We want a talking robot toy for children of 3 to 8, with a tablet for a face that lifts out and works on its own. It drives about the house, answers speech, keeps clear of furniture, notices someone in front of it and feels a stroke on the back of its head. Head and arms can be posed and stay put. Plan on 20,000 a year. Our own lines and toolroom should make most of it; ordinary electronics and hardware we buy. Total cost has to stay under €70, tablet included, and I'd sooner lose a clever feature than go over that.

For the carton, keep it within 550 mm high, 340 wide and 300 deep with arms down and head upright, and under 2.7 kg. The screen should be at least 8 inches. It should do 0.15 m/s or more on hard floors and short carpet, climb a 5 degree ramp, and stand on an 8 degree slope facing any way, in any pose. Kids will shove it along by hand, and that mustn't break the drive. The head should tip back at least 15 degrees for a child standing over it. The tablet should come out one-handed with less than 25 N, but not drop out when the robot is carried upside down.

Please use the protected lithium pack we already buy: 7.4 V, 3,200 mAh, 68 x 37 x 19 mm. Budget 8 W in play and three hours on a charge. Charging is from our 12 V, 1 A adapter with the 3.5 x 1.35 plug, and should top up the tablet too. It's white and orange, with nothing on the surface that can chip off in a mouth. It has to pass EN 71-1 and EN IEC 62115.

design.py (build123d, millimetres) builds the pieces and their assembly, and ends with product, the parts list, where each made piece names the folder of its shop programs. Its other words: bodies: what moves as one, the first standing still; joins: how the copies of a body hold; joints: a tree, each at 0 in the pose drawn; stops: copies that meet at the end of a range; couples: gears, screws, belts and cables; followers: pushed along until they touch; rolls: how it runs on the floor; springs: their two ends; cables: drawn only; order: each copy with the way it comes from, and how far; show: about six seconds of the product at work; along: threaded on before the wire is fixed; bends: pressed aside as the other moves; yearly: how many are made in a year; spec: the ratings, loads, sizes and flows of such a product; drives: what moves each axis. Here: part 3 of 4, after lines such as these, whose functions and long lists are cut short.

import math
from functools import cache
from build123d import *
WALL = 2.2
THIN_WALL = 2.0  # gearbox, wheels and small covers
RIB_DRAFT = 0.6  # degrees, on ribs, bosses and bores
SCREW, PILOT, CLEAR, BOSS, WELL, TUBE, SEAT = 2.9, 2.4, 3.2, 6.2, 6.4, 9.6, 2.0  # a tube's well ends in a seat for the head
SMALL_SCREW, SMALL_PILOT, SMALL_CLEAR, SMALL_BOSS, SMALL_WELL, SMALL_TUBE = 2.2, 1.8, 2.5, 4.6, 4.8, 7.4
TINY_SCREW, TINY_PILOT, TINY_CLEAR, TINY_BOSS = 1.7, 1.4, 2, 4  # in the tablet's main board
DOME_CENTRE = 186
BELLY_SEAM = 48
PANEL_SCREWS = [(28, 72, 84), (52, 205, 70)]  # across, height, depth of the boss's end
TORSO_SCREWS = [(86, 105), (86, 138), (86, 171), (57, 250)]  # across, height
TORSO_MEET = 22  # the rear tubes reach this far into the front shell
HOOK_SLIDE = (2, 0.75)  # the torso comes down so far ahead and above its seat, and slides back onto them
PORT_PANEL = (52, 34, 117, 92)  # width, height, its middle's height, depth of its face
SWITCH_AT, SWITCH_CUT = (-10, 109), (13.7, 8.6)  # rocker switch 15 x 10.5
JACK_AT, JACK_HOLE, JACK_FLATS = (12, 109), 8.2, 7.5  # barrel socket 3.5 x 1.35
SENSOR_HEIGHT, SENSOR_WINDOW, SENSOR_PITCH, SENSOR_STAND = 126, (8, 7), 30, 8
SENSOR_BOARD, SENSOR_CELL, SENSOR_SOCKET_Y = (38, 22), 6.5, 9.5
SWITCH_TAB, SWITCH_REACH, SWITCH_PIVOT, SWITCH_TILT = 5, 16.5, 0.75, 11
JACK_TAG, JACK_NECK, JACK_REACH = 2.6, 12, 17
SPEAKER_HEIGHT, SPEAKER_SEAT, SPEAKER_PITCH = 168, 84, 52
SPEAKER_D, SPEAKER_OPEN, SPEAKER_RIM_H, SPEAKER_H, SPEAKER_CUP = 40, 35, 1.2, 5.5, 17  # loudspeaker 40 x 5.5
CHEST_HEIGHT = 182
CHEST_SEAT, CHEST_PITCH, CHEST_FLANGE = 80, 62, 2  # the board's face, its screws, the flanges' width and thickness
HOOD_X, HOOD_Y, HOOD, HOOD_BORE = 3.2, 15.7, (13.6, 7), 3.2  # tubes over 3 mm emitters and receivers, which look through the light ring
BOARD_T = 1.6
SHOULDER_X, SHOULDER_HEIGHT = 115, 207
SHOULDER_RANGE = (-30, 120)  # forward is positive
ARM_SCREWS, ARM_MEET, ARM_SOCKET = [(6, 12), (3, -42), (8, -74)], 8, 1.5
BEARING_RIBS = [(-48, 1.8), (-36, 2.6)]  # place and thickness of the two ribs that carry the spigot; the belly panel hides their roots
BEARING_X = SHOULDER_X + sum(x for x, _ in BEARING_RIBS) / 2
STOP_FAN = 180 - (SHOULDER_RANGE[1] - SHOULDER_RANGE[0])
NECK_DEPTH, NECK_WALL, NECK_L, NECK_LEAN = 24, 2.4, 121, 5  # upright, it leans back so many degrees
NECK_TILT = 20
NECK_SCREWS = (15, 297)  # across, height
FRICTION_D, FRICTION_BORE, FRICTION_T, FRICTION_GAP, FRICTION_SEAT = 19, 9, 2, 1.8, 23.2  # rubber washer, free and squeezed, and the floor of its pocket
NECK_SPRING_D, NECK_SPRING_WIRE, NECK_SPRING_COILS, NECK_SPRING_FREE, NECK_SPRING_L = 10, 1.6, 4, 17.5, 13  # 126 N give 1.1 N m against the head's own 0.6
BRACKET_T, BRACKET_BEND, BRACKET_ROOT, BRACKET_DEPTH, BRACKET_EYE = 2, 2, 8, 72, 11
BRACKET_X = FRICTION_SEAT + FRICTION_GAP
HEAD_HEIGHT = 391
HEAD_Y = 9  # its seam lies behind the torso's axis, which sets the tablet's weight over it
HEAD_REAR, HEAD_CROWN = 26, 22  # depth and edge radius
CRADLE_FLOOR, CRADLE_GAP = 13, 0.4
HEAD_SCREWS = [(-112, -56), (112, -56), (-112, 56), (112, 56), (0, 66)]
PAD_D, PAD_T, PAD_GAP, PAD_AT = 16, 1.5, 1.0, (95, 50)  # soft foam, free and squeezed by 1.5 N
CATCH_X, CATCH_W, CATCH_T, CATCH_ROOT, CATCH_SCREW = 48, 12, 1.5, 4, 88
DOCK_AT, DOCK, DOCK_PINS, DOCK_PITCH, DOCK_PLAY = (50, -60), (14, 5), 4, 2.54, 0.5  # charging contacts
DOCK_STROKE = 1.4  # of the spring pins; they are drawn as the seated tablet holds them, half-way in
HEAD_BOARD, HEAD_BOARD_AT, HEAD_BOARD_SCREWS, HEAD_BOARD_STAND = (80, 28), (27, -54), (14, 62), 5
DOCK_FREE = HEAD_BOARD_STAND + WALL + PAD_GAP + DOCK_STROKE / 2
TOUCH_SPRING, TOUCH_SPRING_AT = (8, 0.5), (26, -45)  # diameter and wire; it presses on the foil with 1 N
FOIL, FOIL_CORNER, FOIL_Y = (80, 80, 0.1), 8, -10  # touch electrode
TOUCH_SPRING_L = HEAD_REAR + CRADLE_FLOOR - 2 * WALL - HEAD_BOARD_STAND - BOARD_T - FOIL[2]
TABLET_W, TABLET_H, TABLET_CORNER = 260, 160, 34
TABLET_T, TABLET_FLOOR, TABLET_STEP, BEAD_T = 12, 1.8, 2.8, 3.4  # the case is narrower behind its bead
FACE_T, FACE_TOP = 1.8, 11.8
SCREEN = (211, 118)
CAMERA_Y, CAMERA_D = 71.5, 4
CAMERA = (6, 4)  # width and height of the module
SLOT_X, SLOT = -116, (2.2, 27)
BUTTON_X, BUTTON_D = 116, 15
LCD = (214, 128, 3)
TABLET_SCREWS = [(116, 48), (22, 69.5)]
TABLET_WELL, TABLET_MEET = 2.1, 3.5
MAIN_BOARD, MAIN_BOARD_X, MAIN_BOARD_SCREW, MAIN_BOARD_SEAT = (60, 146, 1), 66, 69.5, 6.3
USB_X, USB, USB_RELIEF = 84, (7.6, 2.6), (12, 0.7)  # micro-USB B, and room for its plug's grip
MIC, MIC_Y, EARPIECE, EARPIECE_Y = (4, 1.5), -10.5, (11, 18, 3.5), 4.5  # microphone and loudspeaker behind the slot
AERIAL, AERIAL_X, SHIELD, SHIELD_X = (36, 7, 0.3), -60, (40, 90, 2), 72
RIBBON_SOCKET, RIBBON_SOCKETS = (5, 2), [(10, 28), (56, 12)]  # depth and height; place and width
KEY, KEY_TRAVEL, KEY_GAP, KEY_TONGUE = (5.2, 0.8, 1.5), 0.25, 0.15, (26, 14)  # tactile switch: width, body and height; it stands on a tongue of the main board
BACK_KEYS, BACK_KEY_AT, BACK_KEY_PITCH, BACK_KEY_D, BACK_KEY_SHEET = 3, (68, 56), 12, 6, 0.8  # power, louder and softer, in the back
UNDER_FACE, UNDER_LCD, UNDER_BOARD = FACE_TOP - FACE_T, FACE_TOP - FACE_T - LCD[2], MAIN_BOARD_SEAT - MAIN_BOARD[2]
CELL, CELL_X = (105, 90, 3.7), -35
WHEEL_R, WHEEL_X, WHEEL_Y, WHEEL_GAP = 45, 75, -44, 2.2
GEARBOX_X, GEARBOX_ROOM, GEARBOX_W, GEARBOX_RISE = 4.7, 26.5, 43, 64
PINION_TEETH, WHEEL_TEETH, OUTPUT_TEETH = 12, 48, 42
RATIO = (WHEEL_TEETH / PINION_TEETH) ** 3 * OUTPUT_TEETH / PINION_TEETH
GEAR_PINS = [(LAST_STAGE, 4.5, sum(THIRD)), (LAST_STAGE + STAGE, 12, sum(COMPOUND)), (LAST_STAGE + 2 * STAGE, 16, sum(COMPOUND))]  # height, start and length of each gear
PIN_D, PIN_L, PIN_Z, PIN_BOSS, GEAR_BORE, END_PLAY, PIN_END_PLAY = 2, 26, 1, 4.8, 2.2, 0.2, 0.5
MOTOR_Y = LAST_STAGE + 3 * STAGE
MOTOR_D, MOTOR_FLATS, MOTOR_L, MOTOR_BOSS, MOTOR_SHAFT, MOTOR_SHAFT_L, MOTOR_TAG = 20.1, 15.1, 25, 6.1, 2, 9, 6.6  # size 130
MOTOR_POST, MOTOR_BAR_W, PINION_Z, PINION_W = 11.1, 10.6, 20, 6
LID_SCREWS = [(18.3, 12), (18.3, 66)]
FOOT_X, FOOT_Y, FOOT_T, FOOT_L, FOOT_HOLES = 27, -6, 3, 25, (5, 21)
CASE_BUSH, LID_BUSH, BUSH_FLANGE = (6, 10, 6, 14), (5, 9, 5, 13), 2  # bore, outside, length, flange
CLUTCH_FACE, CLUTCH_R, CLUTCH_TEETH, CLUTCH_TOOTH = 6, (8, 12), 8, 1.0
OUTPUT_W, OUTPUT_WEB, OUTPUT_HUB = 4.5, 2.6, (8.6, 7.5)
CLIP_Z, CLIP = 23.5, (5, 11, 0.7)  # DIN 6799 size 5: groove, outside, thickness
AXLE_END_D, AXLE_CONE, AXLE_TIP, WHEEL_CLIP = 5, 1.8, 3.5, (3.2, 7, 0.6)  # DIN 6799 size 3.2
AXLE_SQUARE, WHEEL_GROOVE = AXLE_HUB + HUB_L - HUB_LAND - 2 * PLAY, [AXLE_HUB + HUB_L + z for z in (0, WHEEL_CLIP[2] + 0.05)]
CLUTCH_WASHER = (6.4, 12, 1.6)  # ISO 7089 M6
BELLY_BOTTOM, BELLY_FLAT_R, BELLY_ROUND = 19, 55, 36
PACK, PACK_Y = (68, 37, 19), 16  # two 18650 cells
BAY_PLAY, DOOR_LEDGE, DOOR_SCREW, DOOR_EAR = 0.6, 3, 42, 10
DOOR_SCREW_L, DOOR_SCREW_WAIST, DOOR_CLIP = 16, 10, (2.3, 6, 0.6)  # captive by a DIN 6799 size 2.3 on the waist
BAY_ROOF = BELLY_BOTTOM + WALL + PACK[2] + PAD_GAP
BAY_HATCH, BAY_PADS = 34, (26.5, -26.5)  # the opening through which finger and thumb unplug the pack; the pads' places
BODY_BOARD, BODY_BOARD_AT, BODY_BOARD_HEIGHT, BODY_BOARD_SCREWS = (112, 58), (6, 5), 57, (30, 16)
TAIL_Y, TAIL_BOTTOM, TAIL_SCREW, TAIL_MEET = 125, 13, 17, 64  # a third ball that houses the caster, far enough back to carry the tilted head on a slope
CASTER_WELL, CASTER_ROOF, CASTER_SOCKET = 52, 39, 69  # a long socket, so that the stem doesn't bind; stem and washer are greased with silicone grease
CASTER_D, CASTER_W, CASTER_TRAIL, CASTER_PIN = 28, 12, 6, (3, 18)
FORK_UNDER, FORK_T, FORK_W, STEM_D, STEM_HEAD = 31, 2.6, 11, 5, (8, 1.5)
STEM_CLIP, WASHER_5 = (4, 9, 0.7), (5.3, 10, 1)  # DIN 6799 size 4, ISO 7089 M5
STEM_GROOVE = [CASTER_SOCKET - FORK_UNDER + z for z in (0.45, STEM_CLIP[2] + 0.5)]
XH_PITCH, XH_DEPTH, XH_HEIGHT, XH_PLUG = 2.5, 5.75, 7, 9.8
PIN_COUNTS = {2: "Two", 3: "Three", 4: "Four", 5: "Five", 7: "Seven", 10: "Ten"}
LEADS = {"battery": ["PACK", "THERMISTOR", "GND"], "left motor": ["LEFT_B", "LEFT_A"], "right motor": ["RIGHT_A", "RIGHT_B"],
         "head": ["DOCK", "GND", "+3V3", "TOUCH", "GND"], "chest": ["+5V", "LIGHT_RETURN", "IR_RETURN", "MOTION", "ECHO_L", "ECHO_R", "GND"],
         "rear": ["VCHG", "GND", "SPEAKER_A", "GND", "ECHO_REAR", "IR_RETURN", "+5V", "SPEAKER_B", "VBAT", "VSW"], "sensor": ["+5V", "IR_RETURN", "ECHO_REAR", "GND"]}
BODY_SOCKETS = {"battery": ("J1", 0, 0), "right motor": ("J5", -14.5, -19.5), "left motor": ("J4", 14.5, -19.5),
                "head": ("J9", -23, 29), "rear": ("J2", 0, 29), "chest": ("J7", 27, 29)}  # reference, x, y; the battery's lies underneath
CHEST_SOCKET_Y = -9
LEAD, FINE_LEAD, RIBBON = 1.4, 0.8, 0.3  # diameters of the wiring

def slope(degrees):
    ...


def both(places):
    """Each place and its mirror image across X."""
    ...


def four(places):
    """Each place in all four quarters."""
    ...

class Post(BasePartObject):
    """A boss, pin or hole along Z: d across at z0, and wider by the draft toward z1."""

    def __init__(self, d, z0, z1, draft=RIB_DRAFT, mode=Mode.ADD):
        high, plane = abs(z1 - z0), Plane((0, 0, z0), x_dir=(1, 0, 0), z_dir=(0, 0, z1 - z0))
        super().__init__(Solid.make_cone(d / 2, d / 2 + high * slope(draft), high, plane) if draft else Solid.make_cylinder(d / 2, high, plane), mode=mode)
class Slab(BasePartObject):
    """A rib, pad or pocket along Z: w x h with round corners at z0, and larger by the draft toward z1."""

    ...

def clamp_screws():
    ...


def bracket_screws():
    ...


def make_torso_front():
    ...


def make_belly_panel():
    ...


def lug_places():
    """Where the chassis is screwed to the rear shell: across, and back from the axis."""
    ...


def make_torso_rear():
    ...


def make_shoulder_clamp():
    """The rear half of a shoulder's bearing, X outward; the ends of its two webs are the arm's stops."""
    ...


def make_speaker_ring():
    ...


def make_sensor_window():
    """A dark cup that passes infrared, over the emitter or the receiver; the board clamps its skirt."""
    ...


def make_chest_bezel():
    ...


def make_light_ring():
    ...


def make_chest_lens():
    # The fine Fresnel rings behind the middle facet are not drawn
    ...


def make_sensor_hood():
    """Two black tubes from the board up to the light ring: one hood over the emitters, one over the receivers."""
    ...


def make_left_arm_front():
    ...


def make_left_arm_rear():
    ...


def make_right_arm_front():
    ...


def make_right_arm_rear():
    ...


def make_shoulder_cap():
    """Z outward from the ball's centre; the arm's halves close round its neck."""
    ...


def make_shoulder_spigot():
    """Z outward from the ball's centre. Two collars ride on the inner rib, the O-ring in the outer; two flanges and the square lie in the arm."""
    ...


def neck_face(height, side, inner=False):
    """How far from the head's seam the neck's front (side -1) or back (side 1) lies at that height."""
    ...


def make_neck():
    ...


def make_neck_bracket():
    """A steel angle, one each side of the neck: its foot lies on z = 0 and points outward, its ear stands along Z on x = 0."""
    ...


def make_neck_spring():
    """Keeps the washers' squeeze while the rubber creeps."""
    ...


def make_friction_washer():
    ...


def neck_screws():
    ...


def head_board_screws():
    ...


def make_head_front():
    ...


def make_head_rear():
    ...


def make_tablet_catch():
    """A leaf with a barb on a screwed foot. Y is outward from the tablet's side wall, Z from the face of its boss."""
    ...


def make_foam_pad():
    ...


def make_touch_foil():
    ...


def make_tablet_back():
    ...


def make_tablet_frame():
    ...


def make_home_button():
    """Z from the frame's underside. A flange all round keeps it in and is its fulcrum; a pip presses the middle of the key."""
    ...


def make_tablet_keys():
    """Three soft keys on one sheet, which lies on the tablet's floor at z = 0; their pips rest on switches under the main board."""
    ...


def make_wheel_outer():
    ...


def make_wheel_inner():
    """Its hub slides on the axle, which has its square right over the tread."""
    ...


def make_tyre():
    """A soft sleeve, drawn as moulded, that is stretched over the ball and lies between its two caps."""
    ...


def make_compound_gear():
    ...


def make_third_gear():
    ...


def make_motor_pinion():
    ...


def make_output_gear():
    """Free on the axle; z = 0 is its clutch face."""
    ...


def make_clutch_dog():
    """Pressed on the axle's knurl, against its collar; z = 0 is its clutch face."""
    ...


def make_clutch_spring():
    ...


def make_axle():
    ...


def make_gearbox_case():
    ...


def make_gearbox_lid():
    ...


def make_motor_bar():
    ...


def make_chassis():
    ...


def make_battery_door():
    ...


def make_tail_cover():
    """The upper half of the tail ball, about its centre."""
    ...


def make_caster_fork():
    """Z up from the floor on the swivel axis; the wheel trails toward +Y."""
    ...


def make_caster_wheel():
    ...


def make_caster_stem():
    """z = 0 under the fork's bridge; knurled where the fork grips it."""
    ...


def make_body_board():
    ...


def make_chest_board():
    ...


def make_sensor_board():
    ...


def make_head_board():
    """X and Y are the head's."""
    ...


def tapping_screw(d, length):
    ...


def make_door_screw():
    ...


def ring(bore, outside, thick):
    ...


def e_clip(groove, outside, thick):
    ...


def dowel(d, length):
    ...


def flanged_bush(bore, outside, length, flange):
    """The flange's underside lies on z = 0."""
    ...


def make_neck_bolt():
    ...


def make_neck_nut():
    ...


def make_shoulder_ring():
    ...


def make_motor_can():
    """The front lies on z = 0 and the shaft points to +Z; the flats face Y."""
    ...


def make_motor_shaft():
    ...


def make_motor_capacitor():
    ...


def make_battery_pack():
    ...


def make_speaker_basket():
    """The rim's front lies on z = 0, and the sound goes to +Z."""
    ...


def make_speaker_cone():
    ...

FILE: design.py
def make_switch_housing():
    """The rim seats on the panel at z = 0."""
    with BuildPart() as housing:
        Slab(15, 10.5, 0, 1.5, 1, 0)
        Slab(13.2, 8.2, 0, -10.5, draft=0)
        with BuildSketch(Plane.XZ):  # snap wedges
            Polygon((6.55, -1.6), (7.3, -2.4), (6.55, -6.8), align=None)
            mirror(about=Plane.YZ)
        extrude(amount=1.9, both=True)
        Slab(11.2, 6.8, -4, 2, draft=0, mode=Mode.SUBTRACT)
        with Locations(Location((0, 0, SWITCH_PIVOT), (90, 0, 0))):
            Cylinder(0.65, 7.7, mode=Mode.SUBTRACT)
        with Locations((0, 0), (SWITCH_TAB, 0)):
            Slab(0.8, 2.8, -10.5, -SWITCH_REACH, draft=0)
    return housing.part


def make_switch_rocker():
    """Drawn off, in the housing's frame."""
    r, rise = 5.45, 1.05 + 5.45 * slope(SWITCH_TILT)
    with BuildPart() as level:
        with BuildSketch(Plane.XZ):
            Circle(r)
            Polygon((0, 1.05), (r, rise), (r, -2), (-r, -2), (-r, rise), align=None, mode=Mode.INTERSECT)
        extrude(amount=3.25, both=True)
        Cylinder(0.6, 7.6, rotation=(90, 0, 0))
        on, off = (Plane(Location((side * 0.55 * r, 0, 1.05 + 0.55 * (rise - 1.05)), (0, -side * SWITCH_TILT, 0))) for side in (1, -1))
        with BuildSketch(on):
            Rectangle(0.4 * r, 0.6)
        extrude(amount=-0.2, mode=Mode.SUBTRACT)
        with BuildSketch(off):
            Circle(0.2 * r)
            Circle(0.2 * r - 0.5, mode=Mode.SUBTRACT)
        extrude(amount=-0.2, mode=Mode.SUBTRACT)
    with BuildPart() as rocker:
        with Locations(Location((0, 0, SWITCH_PIVOT), (0, -SWITCH_TILT, 0))):
            add(level.part)
    return rocker.part


def make_jack():
    with BuildPart() as jack:
        Post(8, 0, -JACK_NECK, 0)
        Box(9, 7.3, 2 * JACK_NECK, mode=Mode.INTERSECT)
        Post(10.2, 0, 1.5, 0)
        chamfer(jack.edges().group_by(Axis.Z)[-1], 0.5)
        Post(3.9, 1.5, -7.5, 0, mode=Mode.SUBTRACT)
    return jack.part


def make_jack_contacts():
    with BuildPart() as contacts:
        Post(1.3, -7.5, 0.5, 0)
        fillet(contacts.edges().group_by(Axis.Z)[-1], 0.39)
        for y in (0, -JACK_TAG, JACK_TAG):
            with Locations((0, y)):
                Slab(1.6, 0.3, -JACK_NECK, -JACK_REACH, draft=0)
            with Locations(Location((0, y, 1.75 - JACK_REACH), (90, 0, 0))):
                Cylinder(0.45, 2, mode=Mode.SUBTRACT)
    return contacts.part


def make_jack_nut():
    with BuildPart() as nut:
        with BuildSketch(Plane.XY.offset(-THIN_WALL)):
            RegularPolygon(5, 6, major_radius=False, rotation=30)
            Circle(4.02, mode=Mode.SUBTRACT)
        extrude(amount=-2)
    return nut.part


def xh_socket(pins):
    long = (pins - 1) * XH_PITCH + 4.9
    with BuildPart() as socket:
        Slab(long, XH_DEPTH, 0, XH_HEIGHT, draft=0)
        Slab(long - 1.6, XH_DEPTH - 1.6, 2, XH_HEIGHT, draft=0, mode=Mode.SUBTRACT)
        with Locations((0, -XH_DEPTH / 2)):  # keyway
            Slab(1.2, 2, 3, XH_HEIGHT, draft=0, mode=Mode.SUBTRACT)
    return socket.part


def xh_plug(pins):
    long = (pins - 1) * XH_PITCH + 4.9
    with BuildPart() as plug:
        Slab(long - 1.6, XH_DEPTH - 1.6, 2, XH_PLUG, draft=0)
        Slab(long, XH_DEPTH - 1.6, XH_PLUG - 1, XH_PLUG, draft=0)
        with Locations((0, 0.9 - XH_DEPTH / 2)):
            Slab(1, 1.4, 3.2, XH_PLUG, draft=0)
    return plug.part


def plate(w, h, z0, z1, corner=0):
    with BuildPart() as part:
        Slab(w, h, z0, z1, corner, 0)
    return part.part


def dock_contact(deep, pins):
    """A body that stands on its board at z = 0 and reaches through the wall's slot, and its row of contacts."""
    with BuildPart() as contact:
        Slab(*DOCK, 0, deep, 2, 0)
        if pins:
            with GridLocations(DOCK_PITCH, 0, DOCK_PINS, 1):
                Post(1.2, deep, deep + pins, 0)
    return contact.part


def make_main_board():
    """In the tablet's frame, about its own centre line."""
    with BuildPart() as board:
        Slab(*MAIN_BOARD[:2], UNDER_BOARD, MAIN_BOARD_SEAT, 2, 0)
        with Locations(((MAIN_BOARD[0] + KEY_TONGUE[0]) / 2 - 2, 0)):
            Slab(KEY_TONGUE[0] + 4, KEY_TONGUE[1], UNDER_BOARD, MAIN_BOARD_SEAT, 2, 0)
        with Locations((BACK_KEY_AT[0] - MAIN_BOARD_X, BACK_KEY_AT[1])):  # the switches of power and volume
            with GridLocations(BACK_KEY_PITCH, 0, BACK_KEYS, 1):
                Slab(KEY[0], KEY[0], UNDER_BOARD, UNDER_BOARD - KEY[1], draft=0)
                Post(2, UNDER_BOARD, UNDER_BOARD - KEY[2], 0)
        with GridLocations(0, 2 * MAIN_BOARD_SCREW, 1, 2):
            Post(TINY_CLEAR, UNDER_BOARD, MAIN_BOARD_SEAT, 0, mode=Mode.SUBTRACT)
        with Locations((USB_X - MAIN_BOARD_X, MAIN_BOARD[1] / 2 - 0.85)):
            Slab(USB[0], 5.6, UNDER_BOARD, UNDER_BOARD - USB[1], draft=0)
        for y, wide in RIBBON_SOCKETS:
            with Locations(((RIBBON_SOCKET[0] - MAIN_BOARD[0]) / 2, y)):
                Slab(RIBBON_SOCKET[0], wide, UNDER_BOARD, UNDER_BOARD - RIBBON_SOCKET[1], draft=0)
    return board.part


def make_camera():
    with BuildPart() as camera:
        Slab(CAMERA[0], CAMERA[0], 0, -CAMERA[1], draft=0)
        Post(CAMERA_D, 0, FACE_T - 0.1, 0)
        Post(CAMERA_D / 2, FACE_T - 0.4, FACE_T, 20, mode=Mode.SUBTRACT)
    return camera.part


def make_key_body():
    wide, high, _ = KEY
    with BuildPart() as body:
        Slab(wide, wide, 0, high, 0.5, 0)
        Post(2.1, high - 0.3 - KEY_TRAVEL, high, 0, mode=Mode.SUBTRACT)
        with GridLocations(wide + 0.6, 3.7, 2, 2):  # legs
            Slab(0.8, 0.5, 0, 0.2, draft=0)
    return body.part


def make_key_plunger():
    with BuildPart() as plunger:
        Post(2, KEY[1] - 0.3, KEY[2], 0)
        chamfer(plunger.edges().group_by(Axis.Z)[-1], 0.15)
    return plunger.part


# ---- Where things lie. The robot looks along -Y, and its left is +X.

FRONT = Location(Plane.XZ)
REAR = Rot(0, 0, 180) * FRONT
FLIP = Rot(180, 0, 0)
NECK = Pos(0, 0, DOME_CENTRE) * Rot(-NECK_LEAN, 0, 0)
FACE = Pos(0, HEAD_Y, HEAD_HEIGHT) * FRONT
NAPE = Pos(0, HEAD_Y, HEAD_HEIGHT) * REAR
BEHIND_CRADLE = FACE * Pos(0, 0, CRADLE_FLOOR - WALL - HEAD_BOARD_STAND - BOARD_T)
TABLET = FACE * Pos(0, 0, CRADLE_FLOOR + PAD_GAP)
CHEST = FRONT * Pos(0, CHEST_HEIGHT, CHEST_SEAT)
CHEST_BOARD = CHEST * Pos(0, 0, -BOARD_T)
SENSOR = REAR * Pos(0, SENSOR_HEIGHT, PORT_PANEL[3] - THIN_WALL - SENSOR_STAND)
SWITCH = REAR * Pos(*SWITCH_AT, PORT_PANEL[3])
JACK = REAR * Pos(*JACK_AT, PORT_PANEL[3])
SPEAKER = REAR * Pos(0, SPEAKER_HEIGHT, SPEAKER_SEAT)
BOARD = Pos(0, PACK_Y, BODY_BOARD_HEIGHT)
TAIL = Pos(0, TAIL_Y, 0)
SIDES = {"left": 1, "right": -1}


def outward(side, x, y, z):
    """Z points out to that side, and Y up."""
    return Location(Plane((side * x, y, z), x_dir=(0, side, 0), z_dir=(side, 0, 0)))


GEARBOXES = [outward(side, GEARBOX_X, WHEEL_Y, WHEEL_R) for side in SIDES.values()]
BALLS = [outward(side, WHEEL_X, WHEEL_Y, WHEEL_R) for side in SIDES.values()]
SHOULDERS = [outward(side, SHOULDER_X, 0, SHOULDER_HEIGHT) for side in SIDES.values()]
CLAMPS = [Pos(side * BEARING_X, 0, SHOULDER_HEIGHT) * REAR * Rot(0, 0, 90 + 90 * side) for side in SIDES.values()]
BRACKETS = [Pos(side * BRACKET_X, BRACKET_DEPTH, DOME_CENTRE) * FRONT * Rot(0, 0, 90 - 90 * side) for side in SIDES.values()]
CHEEKS = [outward(side, BRACKET_X + BRACKET_T, 0, DOME_CENTRE) for side in SIDES.values()]
MOTORS = [box * Pos(0, MOTOR_Y, GEARBOX_ROOM + THIN_WALL) * Rot(0, 180, 0) for box in GEARBOXES]
LEFT_ARM, RIGHT_ARM = (Pos(side * SHOULDER_X, 0, SHOULDER_HEIGHT) for side in SIDES.values())
CATCHES = [FACE * Rot(0, 0, turn) * Pos(x, TABLET_H / 2 - TABLET_STEP, CATCH_ROOT) for turn in (0, 180) for x in (CATCH_X, -CATCH_X)]
SOCKETS = {name: (len(LEADS[name]), BOARD * Pos(x, y) * (FLIP if name == "battery" else Pos(0, 0, BOARD_T))) for name, (_, x, y) in BODY_SOCKETS.items()}
SOCKETS["chest board"] = len(LEADS["chest"]), CHEST_BOARD * Pos(0, CHEST_SOCKET_Y) * FLIP
SOCKETS["sensor board"] = len(LEADS["sensor"]), SENSOR * Pos(0, SENSOR_SOCKET_Y, -BOARD_T) * FLIP
SOCKETS["head board"] = len(LEADS["head"]), BEHIND_CRADLE * Pos(0, HEAD_BOARD_AT[1]) * FLIP


def sockets(pins):
    return [place for count, place in SOCKETS.values() if count == pins]


if __name__ == "__main__":
    screw, long_screw, short_screw, door_screw = *(tapping_screw(SCREW, length) for length in (9.5, 13, 6.5)), make_door_screw()
    small_screw, tiny_screw, window = tapping_screw(SMALL_SCREW, 6.5), tapping_screw(TINY_SCREW, 4.5), make_sensor_window()
    pad, catch, washer, friction = make_foam_pad(), make_tablet_catch(), ring(*WASHER_5), make_friction_washer()
    cap, spigot, shoulder_ring = make_shoulder_cap(), make_shoulder_spigot(), make_shoulder_ring()
    clamp, bracket, hood, door_clip, wheel_clip = make_shoulder_clamp(), make_neck_bracket(), make_sensor_hood(), e_clip(*DOOR_CLIP), e_clip(*WHEEL_CLIP)
    case, lid, bar, can, shaft, capacitor = make_gearbox_case(), make_gearbox_lid(), make_motor_bar(), make_motor_can(), make_motor_shaft(), make_motor_capacitor()
    pinion, compound, third, output, dog = make_motor_pinion(), make_compound_gear(), make_third_gear(), make_output_gear(), make_clutch_dog()
    axle, spring, clutch_washer, clip, pin = make_axle(), make_clutch_spring(), ring(*CLUTCH_WASHER), e_clip(*CLIP), dowel(PIN_D, PIN_L)
    case_bush, lid_bush, inner, outer, tyre = flanged_bush(*CASE_BUSH), flanged_bush(*LID_BUSH), make_wheel_inner(), make_wheel_outer(), make_tyre()
    socket, plug = {pins: xh_socket(pins) for pins in PIN_COUNTS}, {pins: xh_plug(pins) for pins in PIN_COUNTS}
    caster_axle = TAIL * Location(Plane((0, CASTER_TRAIL, CASTER_D / 2), z_dir=(1, 0, 0)))

    assembly = Compound(children=[
        Location() * make_chassis(),  # Chassis-1

        TAIL * Pos(0, 0, WHEEL_R) * make_tail_cover(),  # Tail cover-1
        *[TAIL * Pos(x, 0, TAIL_MEET - SEAT) * FLIP * screw for x in (TAIL_SCREW, -TAIL_SCREW)],  # Tail screw
        TAIL * make_caster_fork(),  # Caster fork-1
        TAIL * Pos(0, 0, FORK_UNDER) * make_caster_stem(),  # Caster stem-1
        TAIL * Pos(0, 0, CASTER_ROOF - WASHER_5[2]) * washer,  # Caster washer-1
        TAIL * Pos(0, 0, FORK_UNDER + STEM_GROOVE[0]) * e_clip(*STEM_CLIP),  # Caster clip-1
        caster_axle * make_caster_wheel(),  # Caster wheel-1
        caster_axle * Pos(0, 0, -CASTER_PIN[1] / 2) * dowel(*CASTER_PIN),  # Caster pin-1
        Pos(0, PACK_Y, BELLY_BOTTOM + WALL) * make_battery_pack(),  # Battery pack-1
        *[Pos(x, PACK_Y, BAY_ROOF - PAD_T) * pad for x in BAY_PADS],  # Battery pad
        Pos(0, PACK_Y, BELLY_BOTTOM) * make_battery_door(),  # Battery door-1
        *[Pos(x, PACK_Y, BELLY_BOTTOM) * FLIP * door_screw for x in (DOOR_SCREW, -DOOR_SCREW)],  # Door screw
        *[Pos(x, PACK_Y, BELLY_BOTTOM + WALL) * door_clip for x in (DOOR_SCREW, -DOOR_SCREW)],  # Door clip
        BOARD * make_body_board(),  # Body board-1
        *[BOARD * Pos(x, y, BOARD_T) * screw for x, y in four([BODY_BOARD_SCREWS])],  # Board screw
        *[place * socket[2] for place in sockets(2)],  # Two-pin socket
        *[place * socket[3] for place in sockets(3)],  # Three-pin socket
        *[place * socket[4] for place in sockets(4)],  # Four-pin socket
        *[place * socket[5] for place in sockets(5)],  # Five-pin socket
        *[place * socket[7] for place in sockets(7)],  # Seven-pin socket
        *[place * socket[10] for place in sockets(10)],  # Ten-pin socket
        *[place * plug[2] for place in sockets(2)],  # Two-pin plug
        *[place * plug[3] for place in sockets(3)],  # Three-pin plug
        *[place * plug[4] for place in sockets(4)],  # Four-pin plug
        *[place * plug[5] for place in sockets(5)],  # Five-pin plug
        *[place * plug[7] for place in sockets(7)],  # Seven-pin plug
        *[place * plug[10] for place in sockets(10)],  # Ten-pin plug

        *[box * case for box in GEARBOXES],  # Gearbox case
        *[box * lid for box in GEARBOXES],  # Gearbox lid
        *[box * Pos(x, y, -THIN_WALL) * FLIP * screw for box in GEARBOXES for x, y in both(LID_SCREWS)],  # Lid screw
        *[box * Pos(x, FOOT_Y + FOOT_T - (z - SCREW) * slope(RIB_DRAFT), z) * Rot(-90, 0, 0) * screw for box in GEARBOXES for z in FOOT_HOLES for x in (FOOT_X, -FOOT_X)],  # Gearbox screw
        *[box * Pos(0, 0, GEARBOX_ROOM) * FLIP * case_bush for box in GEARBOXES],  # Case bush
        *[box * lid_bush for box in GEARBOXES],  # Lid bush
        *[box * Pos(0, y, PIN_Z) * pin for box in GEARBOXES for y, _, _ in GEAR_PINS],  # Gear pin
        *[place * Rot(0, 0, 90) * can for place in MOTORS],  # Motor
        *[place * shaft for place in MOTORS],  # Motor shaft
        *[place * Pos(0, 0, -MOTOR_L) * FLIP * bar for place in MOTORS],  # Motor bar
        *[place * Pos(x, 0, -MOTOR_L - SEAT) * FLIP * screw for place in MOTORS for x in (MOTOR_POST, -MOTOR_POST)],  # Motor screw
        *[place * Pos(0, 0, -MOTOR_L - 3) * FLIP * capacitor for place in MOTORS],  # Motor capacitor
        *[box * Pos(0, MOTOR_Y, PINION_Z) * pinion for box in GEARBOXES],  # Motor pinion
        *[box * Pos(0, y, z) * compound for box in GEARBOXES for y, z, _ in GEAR_PINS[:0:-1]],  # Compound gear
        *[box * Pos(0, *GEAR_PINS[0][:2]) * third for box in GEARBOXES],  # Third gear
        *[box * Pos(0, 0, CLUTCH_FACE) * output for box in GEARBOXES],  # Output gear
        *[box * Pos(0, 0, CLUTCH_FACE) * dog for box in GEARBOXES],  # Clutch dog
        *[box * Pos(0, 0, CLUTCH_FACE + OUTPUT_WEB) * spring for box in GEARBOXES],  # Clutch spring
        *[box * Pos(0, 0, CLIP_Z - CLUTCH_WASHER[2]) * clutch_washer for box in GEARBOXES],  # Clutch washer
        *[box * Pos(0, 0, CLIP_Z) * clip for box in GEARBOXES],  # Axle clip
        *[box * axle for box in GEARBOXES],  # Axle
        *[ball * FLIP * inner for ball in BALLS],  # Wheel inner
        *[box * Pos(0, 0, WHEEL_GROOVE[0]) * wheel_clip for box in GEARBOXES],  # Wheel clip
        *[ball * outer for ball in BALLS],  # Wheel outer
        *[ball * tyre for ball in BALLS],  # Tyre

        FRONT * make_torso_front(),  # Torso front-1
        REAR * make_torso_rear(),  # Torso rear-1
        *[REAR * Pos(x, y, SEAT - TORSO_MEET) * screw for x, y in both(TORSO_SCREWS)],  # Torso screw
        *[Pos(x, y, BELLY_SEAM - SEAT) * FLIP * screw for x, y in lug_places()],  # Chassis screw
        FRONT * make_belly_panel(),  # Belly panel-1
        *[FRONT * Pos(x, y, end - SEAT) * FLIP * small_screw for x, y, end in both(PANEL_SCREWS)],  # Panel screw
        CHEST * make_chest_bezel(),  # Chest bezel-1
        CHEST * make_light_ring(),  # Light ring-1
        CHEST * make_chest_lens(),  # Chest lens-1
        *[CHEST * Pos(0, y) * hood for y in (HOOD_Y, -HOOD_Y)],  # Sensor hood
        CHEST_BOARD * make_chest_board(),  # Chest board-1
        *[CHEST_BOARD * Pos(side * CHEST_PITCH / 2, 0) * FLIP * small_screw for side in (1, -1)],  # Chest screw
        SPEAKER * make_speaker_basket(),  # Speaker-1
        SPEAKER * make_speaker_cone(),  # Speaker cone-1
        SPEAKER * Pos(0, 0, -SPEAKER_RIM_H - SEAT) * make_speaker_ring(),  # Speaker ring-1
        *[SPEAKER * Pos(side * SPEAKER_PITCH / 2, 0, -SPEAKER_RIM_H - SEAT) * FLIP * screw for side in (1, -1)],  # Speaker screw
        *[SENSOR * Pos(side * SENSOR_CELL, 0) * window for side in (1, -1)],  # Sensor window
        SENSOR * Pos(0, 0, -BOARD_T) * make_sensor_board(),  # Sensor board-1
        *[SENSOR * Pos(side * SENSOR_PITCH / 2, 0, -BOARD_T) * FLIP * small_screw for side in (1, -1)],  # Sensor screw
        SWITCH * make_switch_housing(),  # Power switch-1
        SWITCH * make_switch_rocker(),  # Power rocker-1
        JACK * make_jack(),  # Charging socket-1
        JACK * make_jack_contacts(),  # Charging contacts-1
        JACK * make_jack_nut(),  # Charging socket nut-1

        LEFT_ARM * FRONT * make_left_arm_front(),  # Left arm front-1
        LEFT_ARM * REAR * make_left_arm_rear(),  # Left arm rear-1
        RIGHT_ARM * FRONT * make_right_arm_front(),  # Right arm front-1
        RIGHT_ARM * REAR * make_right_arm_rear(),  # Right arm rear-1
        *[arm * REAR * Pos(-side * x, y, SEAT - ARM_MEET) * screw for arm, side in ((LEFT_ARM, 1), (RIGHT_ARM, -1)) for x, y in ARM_SCREWS],  # Arm screw
        *[place * cap for place in SHOULDERS],  # Shoulder cap
        *[place * Rot(0, 0, side * (SHOULDER_RANGE[0] - STOP_FAN / 2)) * spigot for place, side in zip(SHOULDERS, SIDES.values())],  # Shoulder spigot
        *[place * Pos(0, 0, BEARING_RIBS[1][0]) * shoulder_ring for place in SHOULDERS],  # Shoulder ring
        *[place * clamp for place in CLAMPS],  # Shoulder clamp
        *[FRONT * Pos(x, y, SEAT) * long_screw for x, y in clamp_screws()],  # Clamp screw

        *[place * bracket for place in BRACKETS],  # Neck bracket
        *[REAR * Pos(x, y, BRACKET_DEPTH + SEAT) * short_screw for x, y in bracket_screws()],  # Bracket screw
        NECK * make_neck(),  # Neck-1
        *[outward(side, FRICTION_SEAT, 0, DOME_CENTRE) * friction for side in SIDES.values()],  # Friction washer
        CHEEKS[0] * washer,  # Neck washer-1
        CHEEKS[0] * Pos(0, 0, WASHER_5[2]) * make_neck_bolt(),  # Neck bolt-1
        CHEEKS[1] * make_neck_spring(),  # Neck spring-1
        CHEEKS[1] * Pos(0, 0, NECK_SPRING_L) * washer,  # Neck washer-2
        CHEEKS[1] * Pos(0, 0, NECK_SPRING_L + WASHER_5[2]) * make_neck_nut(),  # Neck nut-1
        FACE * make_head_front(),  # Head front-1
        NAPE * make_head_rear(),  # Head rear-1
        *[NAPE * Pos(x, y, SEAT) * screw for x, y in HEAD_SCREWS],  # Head screw
        *[NAPE * Pos(x, y, SEAT - neck_face(NECK_SCREWS[1], -1, True)) * long_screw for x, y in neck_screws()],  # Neck screw
        *[place * catch for place in CATCHES],  # Tablet catch
        *[place * Pos(0, CATCH_SCREW - TABLET_H / 2 + TABLET_STEP, -CATCH_T) * FLIP * screw for place in CATCHES],  # Catch screw
        *[FACE * Pos(x, y, CRADLE_FLOOR) * pad for x, y in four([PAD_AT])],  # Cradle pad
        BEHIND_CRADLE * make_head_board(),  # Head board-1
        *[BEHIND_CRADLE * Pos(x, y) * FLIP * small_screw for x, y in head_board_screws()],  # Head board screw
        BEHIND_CRADLE * Pos(*DOCK_AT, BOARD_T) * dock_contact(HEAD_BOARD_STAND + WALL, PAD_GAP),  # Dock pins-1
        BEHIND_CRADLE * Pos(*TOUCH_SPRING_AT) * FLIP * ring(TOUCH_SPRING[0] - 2 * TOUCH_SPRING[1], TOUCH_SPRING[0], TOUCH_SPRING_L),  # Touch spring-1
        NAPE * Pos(0, FOIL_Y, HEAD_REAR - WALL - FOIL[2]) * make_touch_foil(),  # Touch foil-1

        TABLET * make_tablet_back(),  # Tablet back-1
        TABLET * make_tablet_frame(),  # Tablet frame-1
        *[TABLET * Pos(x, y, TABLET_WELL) * FLIP * small_screw for x, y in four(TABLET_SCREWS)],  # Tablet screw
        TABLET * plate(*SCREEN, UNDER_FACE, FACE_TOP - 0.1),  # Screen-1
        TABLET * plate(*LCD[:2], UNDER_LCD, UNDER_FACE),  # Display-1
        TABLET * Pos(MAIN_BOARD_X, 0) * make_main_board(),  # Tablet board-1
        TABLET * Pos(SHIELD_X, 0) * plate(*SHIELD[:2], UNDER_BOARD - SHIELD[2], UNDER_BOARD, 1),  # Tablet shield-1
        *[TABLET * Pos(MAIN_BOARD_X, y, UNDER_BOARD) * FLIP * tiny_screw for y in (MAIN_BOARD_SCREW, -MAIN_BOARD_SCREW)],  # Tablet board screw
        TABLET * Pos(CELL_X, 0) * plate(*CELL[:2], UNDER_LCD - CELL[2], UNDER_LCD, 2),  # Tablet cell-1
        TABLET * Pos(0, CAMERA_Y, UNDER_FACE) * make_camera(),  # Camera-1
        TABLET * Pos(SLOT_X, EARPIECE_Y) * plate(*EARPIECE[:2], UNDER_FACE - EARPIECE[2], UNDER_FACE, 3),  # Tablet speaker-1
        TABLET * Pos(SLOT_X, MIC_Y, UNDER_FACE - MIC[1]) * dowel(*MIC),  # Microphone-1
        TABLET * Pos(AERIAL_X, MAIN_BOARD_SCREW) * plate(*AERIAL[:2], UNDER_FACE - AERIAL[2], UNDER_FACE),  # Aerial-1
        TABLET * Pos(*DOCK_AT, UNDER_BOARD) * FLIP * dock_contact(UNDER_BOARD, 0),  # Dock pads-1
        TABLET * Pos(*BACK_KEY_AT, TABLET_FLOOR) * make_tablet_keys(),  # Tablet keys-1
        TABLET * Pos(BUTTON_X, 0, UNDER_FACE) * make_home_button(),  # Home button-1
        TABLET * Pos(BUTTON_X, 0, MAIN_BOARD_SEAT) * make_key_body(),  # Home key-1
        TABLET * Pos(BUTTON_X, 0, MAIN_BOARD_SEAT) * make_key_plunger(),  # Home key plunger-1
    ])


# ---- The product.

WHITE, ORANGE, BLACK = "#f5f5f3 plastic", "#ee7810 plastic", "black plastic"
UP, DOWN, AHEAD, BEHIND = [0, 0, 1], [0, 0, -1], [0, -1, 0], [0, 1, 0]
MOTOR_RPM, MOTOR_TORQUE, MOTOR_LIMIT, GEARING_YIELD = 10000, 0.0007, 0.00133, 0.66  # loaded, and at the driver's limit of 0.5 A; N m
HARNESS = [name for name in BODY_SOCKETS if name != "battery"]


def made(name, material, finish, folder=None, **more):
    return {name: {"folder": folder or name.lower().replace(" ", "_"), "material": material, "finish": finish, **more}}


def bought(name, what, material, finish, grams, **more):
    return {name: {"bought": what, "material": material, "finish": finish, "grams": grams, **more}}


def standard(what, *names):
    return {name: {"bought": what} for name in names}


def copies(name, count, first=1):
    return [f"{name}-{k}" for k in range(first, first + count)]


def point(place, x=0, y=0, z=0):
    return [round(v, 2) for v in (place * Pos(x, y, z)).position]


def put(what, way=None, travel=40, **more):
    return {"put": [what] if isinstance(what, str) else what, **({"from": way, "travel": travel} if way else {}), **more}


def connector(name, part):
    """The copy of the socket or plug at that place."""
    pins = SOCKETS[name][0]
    number = [key for key, (count, _) in SOCKETS.items() if count == pins].index(name) + 1
    return f"{PIN_COUNTS[pins]}-pin {part}-{number}"


pieces = {
    **made("Chassis", "ABS", ORANGE), **made("Tail cover", "ABS", WHITE), **made("Battery door", "ABS", ORANGE),
    **made("Caster fork", "acetal (POM)", BLACK), **made("Caster wheel", "PA6", "grey plastic"), **made("Caster stem", "cold-heading steel C10C", "zinc steel"),
    **made("Gearbox case", "ABS", BLACK), **made("Gearbox lid", "ABS", BLACK), **made("Motor bar", "ABS", BLACK),
    **made("Motor pinion", "PA6", "ivory plastic"), **made("Compound gear", "acetal (POM)", "white plastic"), **made("Third gear", "PA6", "ivory plastic"),
    **made("Output gear", "acetal (POM)", "white plastic"), **made("Clutch dog", "PA6", "ivory plastic"), **made("Clutch spring", "spring steel", "steel"),
    **made("Axle", "bolt steel 23MnB4", "steel"),
    **made("Wheel inner", "ABS", ORANGE), **made("Wheel outer", "ABS", ORANGE), **made("Tyre", "TPE", WHITE),
    **made("Torso front", "ABS", WHITE), **made("Torso rear", "ABS", WHITE), **made("Belly panel", "ABS", ORANGE),
    **made("Chest bezel", "ABS", WHITE), **made("Light ring", "PC", "#f4e414 plastic"), **made("Chest lens", "HDPE", "#fbfaf0 plastic"),
    **made("Sensor hood", "ABS", BLACK), **made("Speaker ring", "ABS", BLACK), **made("Sensor window", "PC", "#2a1012 plastic"),
    **made("Left arm front", "ABS", WHITE), **made("Left arm rear", "ABS", WHITE), **made("Right arm front", "ABS", WHITE), **made("Right arm rear", "ABS", WHITE),
    **made("Shoulder cap", "ABS", ORANGE), **made("Shoulder spigot", "acetal (POM)", "white plastic"), **made("Shoulder clamp", "ABS", WHITE),
    **made("Neck", "ABS", "#8a3408 plastic"), **made("Neck bracket", "structural steel S355", "zinc steel"), **made("Friction washer", "rubber NBR", "black rubber"),
    **made("Neck spring", "spring steel", "steel"),
    **made("Head front", "ABS", WHITE), **made("Head rear", "ABS", ORANGE), **made("Tablet catch", "acetal (POM)", "white plastic", flexible=True),
    **made("Cradle pad", "foam", "grey foam", "foam_pad"), **made("Battery pad", "foam", "grey foam", "foam_pad"), **made("Touch foil", "copper", "copper"),
    **made("Tablet back", "PC-ABS", ORANGE), **made("Tablet frame", "PC-ABS", "#fbfbfb plastic"), **made("Home button", "ABS", "#22822a plastic"), **made("Tablet keys", "TPE", ORANGE),
    **made("Body board", "FR4", "green"), **made("Chest board", "FR4", "white"), **made("Sensor board", "FR4", "green"), **made("Head board", "FR4", "green"),

    **standard("TAPPING 2.9x9.5", "Tail screw", "Board screw", "Lid screw", "Gearbox screw", "Motor screw", "Torso screw", "Chassis screw", "Speaker screw", "Arm screw", "Head screw", "Catch screw"),
    **standard("TAPPING 2.9x13", "Neck screw", "Clamp screw"), **standard("TAPPING 2.9x6.5", "Bracket screw"), **standard("TAPPING 1.7x4.5", "Tablet board screw"),
    **standard("TAPPING 2.2x6.5", "Panel screw", "Chest screw", "Sensor screw", "Head board screw", "Tablet screw"),
    **standard("ISO4762 M5x80", "Neck bolt"), **standard("ISO7040 M5", "Neck nut"), **standard("ISO7089 M5", "Neck washer", "Caster washer"), **standard("ISO7089 M6", "Clutch washer"),
    **standard("DIN6799 5", "Axle clip"), **standard("DIN6799 4", "Caster clip"), **standard("DIN6799 3.2", "Wheel clip"), **standard("DIN6799 2.3", "Door clip"), **standard("ISO2338 2x26", "Gear pin"),
    **bought("Door screw", "captive tapping screw 2.9 x 16 for battery doors, waisted to 2.3 over 10", "steel", "zinc steel", 0.9,
             threads=[{"male": True, "d": SCREW, "pitch": -1.3, "from": [0, 0, -DOOR_SCREW_WAIST], "to": [0, 0, -DOOR_SCREW_L]}]),
    **bought("Caster pin", "steel axle pin 3 x 18, knurled 3 long at one end", "steel", "nickel", 1),
    **standard("ORING 16x2.5", "Shoulder ring"),
    **bought("Case bush", "flanged sintered bush 6 x 10 x 6, flange 14 x 2", "sintered bronze", "bronze", 3),
    **bought("Lid bush", "flanged sintered bush 5 x 9 x 5, flange 13 x 2", "sintered bronze", "bronze", 2.4),
    **bought("Motor", "small brushed DC motor 130, 6 V, 12500 rpm, with knurled shaft", "steel", "zinc steel", 16.6),
    **bought("Motor shaft", "small brushed DC motor 130, 6 V, 12500 rpm, with knurled shaft", "steel", "steel", 0.3),
    **bought("Motor capacitor", "ceramic capacitor 100 nF 50 V", "ceramic", "#c9853a plastic", 0.1),
    **bought("Battery pack", "lithium-ion pack of two 18650 cells, 7.4 V 3200 mAh, with protection board and thermistor", "lithium-ion cells", "#2f6fd0 plastic", 100),
    **bought("Speaker", "small loudspeaker 40 x 5.5, 8 ohm, 1 W", "zinc steel", "zinc steel", 10.5),
    **bought("Speaker cone", "small loudspeaker 40 x 5.5, 8 ohm, 1 W", "polyester film", "black", 0.3, flexible=True),
    **bought("Power switch", "rectangular rocker switch 15 x 10.5, cut-out 13.5 x 8.5, 1-pole, 3 A", "pa66", BLACK, 1.4),
    **bought("Power rocker", "rectangular rocker switch 15 x 10.5, cut-out 13.5 x 8.5, 1-pole, 3 A", "pa66", BLACK, 0.5),
    **bought("Charging socket", "DC barrel socket, panel 3.5 x 1.35, M8, 12 V 1 A", "pa6, glass-filled", BLACK, 0.8, threads=[{"male": True, "d": 8, "pitch": 0.75, "from": [0, 0, -JACK_NECK], "to": [0, 0, 0]}]),
    **bought("Charging contacts", "DC barrel socket, panel 3.5 x 1.35, M8, 12 V 1 A", "brass, nickel-plated", "nickel", 0.18),
    **bought("Charging socket nut", "panel nut M8 x 0.75", "brass", "nickel", 0.6, threads=[{"male": False, "d": 8, "pitch": 0.75, "from": [0, 0, -3.9], "to": [0, 0, -2.1]}]),
    **{f"{word}-pin {part}": {"bought": f"JST XH {pins}-pin {kind}, 3 A", "material": "pa66", "finish": "ivory plastic", "grams": 0.12 * pins}
       for pins, word in PIN_COUNTS.items() for part, kind in (("socket", "board socket"), ("plug", "keyed plug"))},
    **bought("Dock pins", f"spring-pin connector for boards, 4 pins at 2.54, {DOCK_FREE:.1f} high when free, stroke {DOCK_STROKE}, 0.6 N a pin at half stroke, 2 A", "brass in pa66", "gold", 1),
    **bought("Dock pads", "contact pad connector for boards, 4 pads at 2.54, 5.3 high, 2 A", "brass in pa66", "gold", 0.7),
    **bought("Touch spring", "touch-key contact spring 8 x 32, wire 0.5, solderable", "spring steel, nickel-plated", "nickel", 0.4),
    **bought("Screen", "backlit LCD 9.4 inch with touch panel and shatterproof cover lens, 3.3 V 1.5 W", "acrylic", "#f8e81e plastic", 50),
    **bought("Display", "backlit LCD 9.4 inch with touch panel and shatterproof cover lens, 3.3 V 1.5 W", "steel and glass", "zinc steel", 160),
    **bought("Tablet board", "tablet main board, four cores 1.2 GHz, 1 GB, 8 GB, Wi-Fi and Bluetooth, with charger, power and volume keys, 3.7 V 2 W", "FR4", "green", 26),
    **bought("Tablet shield", "tablet main board, four cores 1.2 GHz, 1 GB, 8 GB, Wi-Fi and Bluetooth, with charger, power and volume keys, 3.7 V 2 W", "steel", "nickel", 7),
    **bought("Tablet cell", "lithium pouch cell 3790105, 3.7 V 4 Ah, with protection board and thermistor", "lithium polymer", "aluminium", 72),
    **bought("Camera", "camera module 2 MP, 6 x 6", "lcp", BLACK, 0.3), **bought("Tablet speaker", "micro loudspeaker 18 x 11, 8 ohm, 0.7 W", "steel and film", BLACK, 1.7),
    **bought("Microphone", "wired microphone, 4 mm, with dust cloth", "aluminium", "aluminium", 0.1), **bought("Aerial", "flexible 2.4 GHz aerial, self-adhesive", "polyimide", "black", 0.3),
    **bought("Home key", "tactile switch 5.2 x 5.2 x 1.5, travel 0.25, surface mount, 1.6 N", "pa66", BLACK, 0.08),
    **bought("Home key plunger", "tactile switch 5.2 x 5.2 x 1.5, travel 0.25, surface mount, 1.6 N", "pa66", BLACK, 0.01),
}

bodies = {
    "frame": ["Chassis-1"],
    "caster": ["Caster fork-1", "Caster stem-1", "Caster pin-1", "Caster clip-1", "Caster washer-1"],
    "caster wheel": ["Caster wheel-1"],
    "head": ["Neck-1", "Head front-1", "Head rear-1", "Dock pins-1", "Touch foil-1", *copies("Head screw", 5), *copies("Neck screw", 2), *copies("Tablet catch", 4),
             *copies("Catch screw", 4), *copies("Cradle pad", 4), *copies("Friction washer", 2), "Head board-1", *copies("Head board screw", 2), "Touch spring-1",
             connector("head board", "socket"), connector("head board", "plug")],
    "tablet": ["Tablet back-1", "Tablet frame-1", "Screen-1", "Display-1", "Tablet board-1", "Tablet shield-1", "Tablet cell-1", "Camera-1", "Tablet speaker-1", "Microphone-1",
               "Aerial-1", "Dock pads-1", "Home key-1", "Tablet keys-1", *copies("Tablet screw", 8), *copies("Tablet board screw", 2)],
    "home button": ["Home button-1"],
    "home key": ["Home key plunger-1"],
    "rocker": ["Power rocker-1"],
}
joints = [
    {"name": "caster swivel", "type": "hinge", "on": "frame", "moves": "caster", "at": point(TAIL, z=CASTER_ROOF), "axis": UP},
    {"name": "caster wheel", "type": "hinge", "on": "caster", "moves": "caster wheel", "at": point(TAIL, 0, CASTER_TRAIL, CASTER_D / 2), "axis": [1, 0, 0]},
    {"name": "neck", "type": "hinge", "on": "frame", "moves": "head", "at": point(NECK), "axis": [-1, 0, 0], "range": [0, NECK_TILT], "holds_by": ["Friction washer-1", "Neck bracket-1"]},
    {"name": "tablet", "type": "slide", "on": "head", "moves": "tablet", "at": point(TABLET), "axis": AHEAD, "range": [0, 30], "comes_out": True, "holds_by": ["Tablet catch-1", "Tablet back-1"]},
    {"name": "home button", "type": "slide", "on": "tablet", "moves": "home button", "at": point(TABLET, BUTTON_X, 0, FACE_TOP), "axis": BEHIND, "range": [0, KEY_GAP + KEY_TRAVEL], "holds_by": "hand"},
    {"name": "home key", "type": "slide", "on": "tablet", "moves": "home key", "at": point(TABLET, BUTTON_X, 0, MAIN_BOARD_SEAT + KEY[1]), "axis": BEHIND, "range": [0, KEY_TRAVEL], "holds_by": ["Home key-1", "Home key plunger-1"]},
    {"name": "power switch", "type": "hinge", "on": "frame", "moves": "rocker", "at": point(SWITCH, z=SWITCH_PIVOT), "axis": UP, "range": [0, 2 * SWITCH_TILT], "holds_by": ["Power switch-1", "Power rocker-1"]},
]
stops = [
    {"joint": "neck", "at": 0, "between": ["Neck-1", "Torso front-1"]}, {"joint": "neck", "at": NECK_TILT, "between": ["Neck-1", "Torso rear-1"]},
    {"joint": "tablet", "at": 0, "between": ["Tablet back-1", "Cradle pad-1"]},
    {"joint": "home button", "at": 0, "between": ["Home button-1", "Tablet frame-1"]}, {"joint": "home key", "at": KEY_TRAVEL, "between": ["Home key plunger-1", "Home key-1"]},
]
joins = [
    ["Caster stem-1", "Caster fork-1", "press"], ["Caster pin-1", "Caster fork-1", "press"], ["Power switch-1", "Torso rear-1", "snap"],
    *[[hood, "Chest board-1", "glue"] for hood in copies("Sensor hood", 2)],
    *[[washer, "Neck-1", "glue"] for washer in copies("Friction washer", 2)],  # cyanoacrylate over the whole face: the bond carries the head's torque
    *[[pad, "Chassis-1", "glue"] for pad in copies("Battery pad", 2)], *[[pad, "Head front-1", "glue"] for pad in copies("Cradle pad", 4)],
    ["Touch foil-1", "Head rear-1", "glue"], ["Screen-1", "Display-1", "glue"], ["Tablet cell-1", "Display-1", "glue"],
    *[[part, "Tablet board-1", "solder"] for part in ("Tablet shield-1", "Dock pads-1", "Home key-1")], *[[part, "Head board-1", "solder"] for part in ("Dock pins-1", "Touch spring-1")],
    *[[part, "Tablet frame-1", "glue"] for part in ("Display-1", "Camera-1", "Tablet speaker-1", "Microphone-1", "Aerial-1")],
    *[[connector(name, "socket"), "Body board-1" if name in BODY_SOCKETS else f"{name.capitalize()}-1", "solder"] for name in SOCKETS],
    *[[connector(name, "plug"), connector(name, "socket"), "press"] for name in SOCKETS],  # held by their contact springs and a friction lock, and pulled by hand
]
couples, drives, groups = [], [], []

for k, (name, side) in enumerate(SIDES.items(), 1):
    box, out, back, arm = GEARBOXES[k - 1], [side, 0, 0], [-side, 0, 0], name.capitalize() + " arm"
    first, second = copies("Compound gear", 2, 2 * k - 1)
    pins, arm_screws = copies("Gear pin", 3, 3 * k - 2), copies("Arm screw", 3, 3 * k - 2)
    # The output gear is free on the axle, and turns with it until the clutch slips
    bodies[f"{name} wheel"] = [f"{piece}-{k}" for piece in ("Axle", "Clutch dog", "Output gear", "Clutch spring", "Clutch washer", "Axle clip", "Wheel inner", "Wheel clip", "Wheel outer", "Tyre")]
    joints.append({"name": f"{name} wheel", "type": "hinge", "on": "frame", "moves": f"{name} wheel", "at": point(box), "axis": [1, 0, 0]})
    leader, leading, teeth = f"{name} wheel", f"Output gear-{k}", OUTPUT_TEETH
    for stage, parts, height in zip(("third gear", "second gear", "first gear", "rotor"), ([f"Third gear-{k}"], [second], [first], [f"Motor pinion-{k}", f"Motor shaft-{k}"]),
                                    (*(y for y, _, _ in GEAR_PINS), MOTOR_Y)):
        bodies[f"{name} {stage}"] = parts
        joints.append({"name": f"{name} {stage}", "type": "hinge", "on": "frame", "moves": f"{name} {stage}", "at": point(box, 0, height, GEARBOX_ROOM / 2), "axis": [1, 0, 0]})
        couples.append({"follows": f"{name} {stage}", "drive": leader, "ratio": -teeth / PINION_TEETH, "between": [parts[0], leading]})
        leader, leading, teeth = f"{name} {stage}", parts[0], WHEEL_TEETH
    drives.append({"joint": f"{name} wheel", "by": [f"Motor-{k}", f"Motor shaft-{k}"], "rated": round(MOTOR_TORQUE * RATIO * GEARING_YIELD, 2), "peak": round(MOTOR_LIMIT * RATIO * GEARING_YIELD, 2),
                   "speed": round(6 * MOTOR_RPM / RATIO)})
    # The bushes' flanges are shut in by collar and clip. Pinion and dog sit on knurls, which are drawn plain
    joins += [[f"Case bush-{k}", f"Gearbox case-{k}", "press"], [f"Lid bush-{k}", f"Gearbox lid-{k}", "press"],
              [f"Motor pinion-{k}", f"Motor shaft-{k}", "press"], [f"Motor capacitor-{k}", f"Motor-{k}", "solder"], [f"Clutch dog-{k}", f"Axle-{k}", "press"],
              [f"Wheel outer-{k}", f"Wheel inner-{k}", "glue"], [f"Tyre-{k}", f"Wheel inner-{k}", "press"], [f"Tyre-{k}", f"Wheel outer-{k}", "press"]]  # the tyre grips by its own stretch

    bodies[f"{name} arm"] = [f"{arm} front-1", f"{arm} rear-1", f"Shoulder cap-{k}", f"Shoulder spigot-{k}", f"Shoulder ring-{k}", *arm_screws]
    joints.append({"name": f"{name} shoulder", "type": "hinge", "on": "frame", "moves": f"{name} arm", "at": point(SHOULDERS[k - 1], z=BEARING_RIBS[1][0]), "axis": [-1, 0, 0],
                   "range": list(SHOULDER_RANGE), "holds_by": [f"Shoulder ring-{k}", "Torso front-1"]})
    stops += [{"joint": f"{name} shoulder", "at": end, "between": [f"Shoulder spigot-{k}", f"Shoulder clamp-{k}"]} for end in SHOULDER_RANGE]

    groups += [
        {"group": f"{name} clutch", "steps": [put(f"Axle-{k}"), *(put(f"{piece}-{k}", out, 85) for piece in ("Clutch dog", "Output gear", "Clutch spring", "Clutch washer")),
                                              put(f"Axle clip-{k}", [0, -side, 0], 15)]},
        {"group": f"{name} lid", "steps": [put(f"Gearbox lid-{k}"), put(f"Lid bush-{k}", out, 25)]},
        {"group": f"{name} drive", "steps": [
            put(f"Gearbox case-{k}"), put([f"Case bush-{k}", *pins], back), put([f"Motor-{k}", f"Motor shaft-{k}"], out), put(f"Motor bar-{k}", out, 10),
            put(copies("Motor screw", 2, 2 * k - 1), out, 15), put(f"Motor capacitor-{k}", out, 10), *(put(gear, back) for gear in (f"Motor pinion-{k}", first, second, f"Third gear-{k}")),
            put(f"@{name} clutch", back, 90), put(f"@{name} lid", back, 25), put(copies("Lid screw", 4, 4 * k - 3), back, 15),
            put(f"Wheel inner-{k}", out, 55), put(f"Wheel clip-{k}", [0, -side, 0], 10), put(f"Wheel outer-{k}", out, 10), put(f"Tyre-{k}", out, 85)]},
        {"group": f"{name} spigot", "steps": [put(f"Shoulder spigot-{k}"), put(f"Shoulder ring-{k}", out, 30)]},
        {"group": f"{name} arm", "steps": [put(f"{arm} front-1"), put(f"@{name} spigot", BEHIND), put(f"Shoulder cap-{k}", BEHIND), put(f"{arm} rear-1", BEHIND), put(arm_screws, BEHIND, 55)]},
    ]

order = [
    *groups,
    {"group": "caster", "steps": [put("Caster fork-1"), put("Caster stem-1", DOWN, 70), put("Caster wheel-1", DOWN), put("Caster pin-1", [1, 0, 0], 25), put("Caster washer-1", UP, 40)]},
    {"group": "body board", "steps": [put("Body board-1"), put([connector(name, "socket") for name in HARNESS], UP, 10), put(connector("battery", "socket"), DOWN, 10)]},
    {"group": "chest light", "steps": [
        put("Chest board-1"), put(connector("chest board", "socket"), BEHIND, 10), put(copies("Sensor hood", 2), AHEAD, 20), put("Chest lens-1", AHEAD, 25), put("Light ring-1", AHEAD, 25)]},
    {"group": "head board", "steps": [put("Head board-1"), put("Dock pins-1", AHEAD, 10), put([connector("head board", "socket"), "Touch spring-1"], BEHIND, 10)]},
    {"group": "sensor board", "steps": [put("Sensor board-1"), put(connector("sensor board", "socket"), AHEAD, 10)]},
    {"group": "belly", "steps": [put("Belly panel-1"), put("Chest bezel-1", BEHIND), put("@chest light", BEHIND), put(copies("Chest screw", 2), BEHIND, 15)]},

    {"group": "neck", "steps": [
        put("Neck-1"), *(put(f"{piece}-{k}", [side, 0, 0], 15) for piece in ("Friction washer", "Neck bracket") for k, side in enumerate(SIDES.values(), 1)),
        put("Neck washer-1", [1, 0, 0], 10), put("Neck bolt-1", [1, 0, 0], 85), *(put(part, [-1, 0, 0], 30) for part in ("Neck spring-1", "Neck washer-2", "Neck nut-1"))]},
    {"group": "nape", "steps": [put("Head rear-1"), put("Touch foil-1", AHEAD)]},
    {"group": "head", "steps": [
        put("Head front-1"), put(copies("Cradle pad", 4), AHEAD, 20), put(copies("Tablet catch", 4), BEHIND, 30), put("@head board", BEHIND, 30),
        put([*copies("Catch screw", 4), *copies("Head board screw", 2)], BEHIND, 15), put("@neck", BEHIND, 120), put(connector("head board", "plug"), BEHIND, 15),
        put("@nape", BEHIND), put([*copies("Head screw", 5), *copies("Neck screw", 2)], BEHIND, 55)]},
    {"group": "back", "steps": [
        put("Torso rear-1"), put(["Speaker-1", "Speaker cone-1"], AHEAD), put("Speaker ring-1", AHEAD), put(copies("Speaker screw", 2), AHEAD, 15),
        put(copies("Sensor window", 2), AHEAD), put("@sensor board", AHEAD), put(copies("Sensor screw", 2), AHEAD, 15), put(connector("sensor board", "plug"), AHEAD, 15),
        put(["Power switch-1", "Power rocker-1"], BEHIND, 30), put(["Charging socket-1", "Charging contacts-1"], BEHIND, 30), put("Charging socket nut-1", AHEAD, 20),
        put("@head", AHEAD, 110), put(copies("Bracket screw", 4), BEHIND, 30)]},
    {"group": "front", "steps": [
        put("Torso front-1"), put("@left arm", BEHIND, 50), put("@right arm", BEHIND, 50), put(copies("Shoulder clamp", 2), BEHIND, 30), put(copies("Clamp screw", 4), AHEAD, 80),
        put("@belly", AHEAD, 100), put(copies("Panel screw", 4), BEHIND, 15), put(connector("chest board", "plug"), BEHIND, 15)]},
    {"group": "torso", "steps": [put("@back"), put("@front", AHEAD, 110), put(copies("Torso screw", 8), BEHIND, 75)]},
    {"group": "main board", "steps": [put(["Tablet board-1", "Tablet shield-1"]), put("Dock pads-1", BEHIND, 10), put(["Home key-1", "Home key plunger-1"], AHEAD, 10)]},
    {"group": "tablet face", "steps": [
        put("Tablet frame-1"), put(["Display-1", "Screen-1"], BEHIND, 15), put(["Camera-1", "Tablet speaker-1", "Microphone-1", "Aerial-1", "Home button-1", "Tablet cell-1"], BEHIND, 15),
        put("@main board", BEHIND, 15), put(copies("Tablet board screw", 2), BEHIND, 10)]},
    {"group": "tablet", "steps": [put("Tablet back-1"), put("Tablet keys-1", AHEAD, 15), put("@tablet face", AHEAD, 15), put(copies("Tablet screw", 8), BEHIND, 15)]},
    {"group": "door", "steps": [put("Battery door-1"), put(copies("Door screw", 2), DOWN, 20), put(copies("Door clip", 2), [-1, 0, 0], 8)]},
    put("Chassis-1"), put("@caster", DOWN, 75), put("Caster clip-1", [-1, 0, 0], 6), put("Tail cover-1", UP), put(copies("Tail screw", 2), DOWN, 65),
    put("@left drive", UP, 70), put("@right drive", UP, 140), put(copies("Gearbox screw", 8), UP, 15),
    put("@body board", UP), put(copies("Board screw", 4), UP, 15), put([connector(name, "plug") for name in HARNESS], UP, 15),
    put("@torso", path=[[0, -HOOK_SLIDE[0], HOOK_SLIDE[1]], [0, 0, 100]]), put(copies("Chassis screw", 4), DOWN, 35),
    put(copies("Battery pad", 2), DOWN, 30), put(connector("battery", "plug"), DOWN, 40), put("Battery pack-1", DOWN, 30), put("@door", DOWN, 20),
    put("@tablet", AHEAD, 30),
]

RED_WIRE, BLACK_WIRE, GREY_WIRE, FLEX = "red rubber", "black rubber", "grey rubber", "#c9853a plastic"
BOARD_EDGE, FLAT_RUN = MAIN_BOARD_X - MAIN_BOARD[0] / 2, UNDER_BOARD - FINE_LEAD / 2  # in the tablet: the main board's edge, and the level of the leads that are soldered under it
RIBBON_RUN, PADS_X, PAST_CELL = UNDER_BOARD - RIBBON_SOCKET[1] / 2, BOARD_EDGE + 7, CELL[1] / 2 + 4
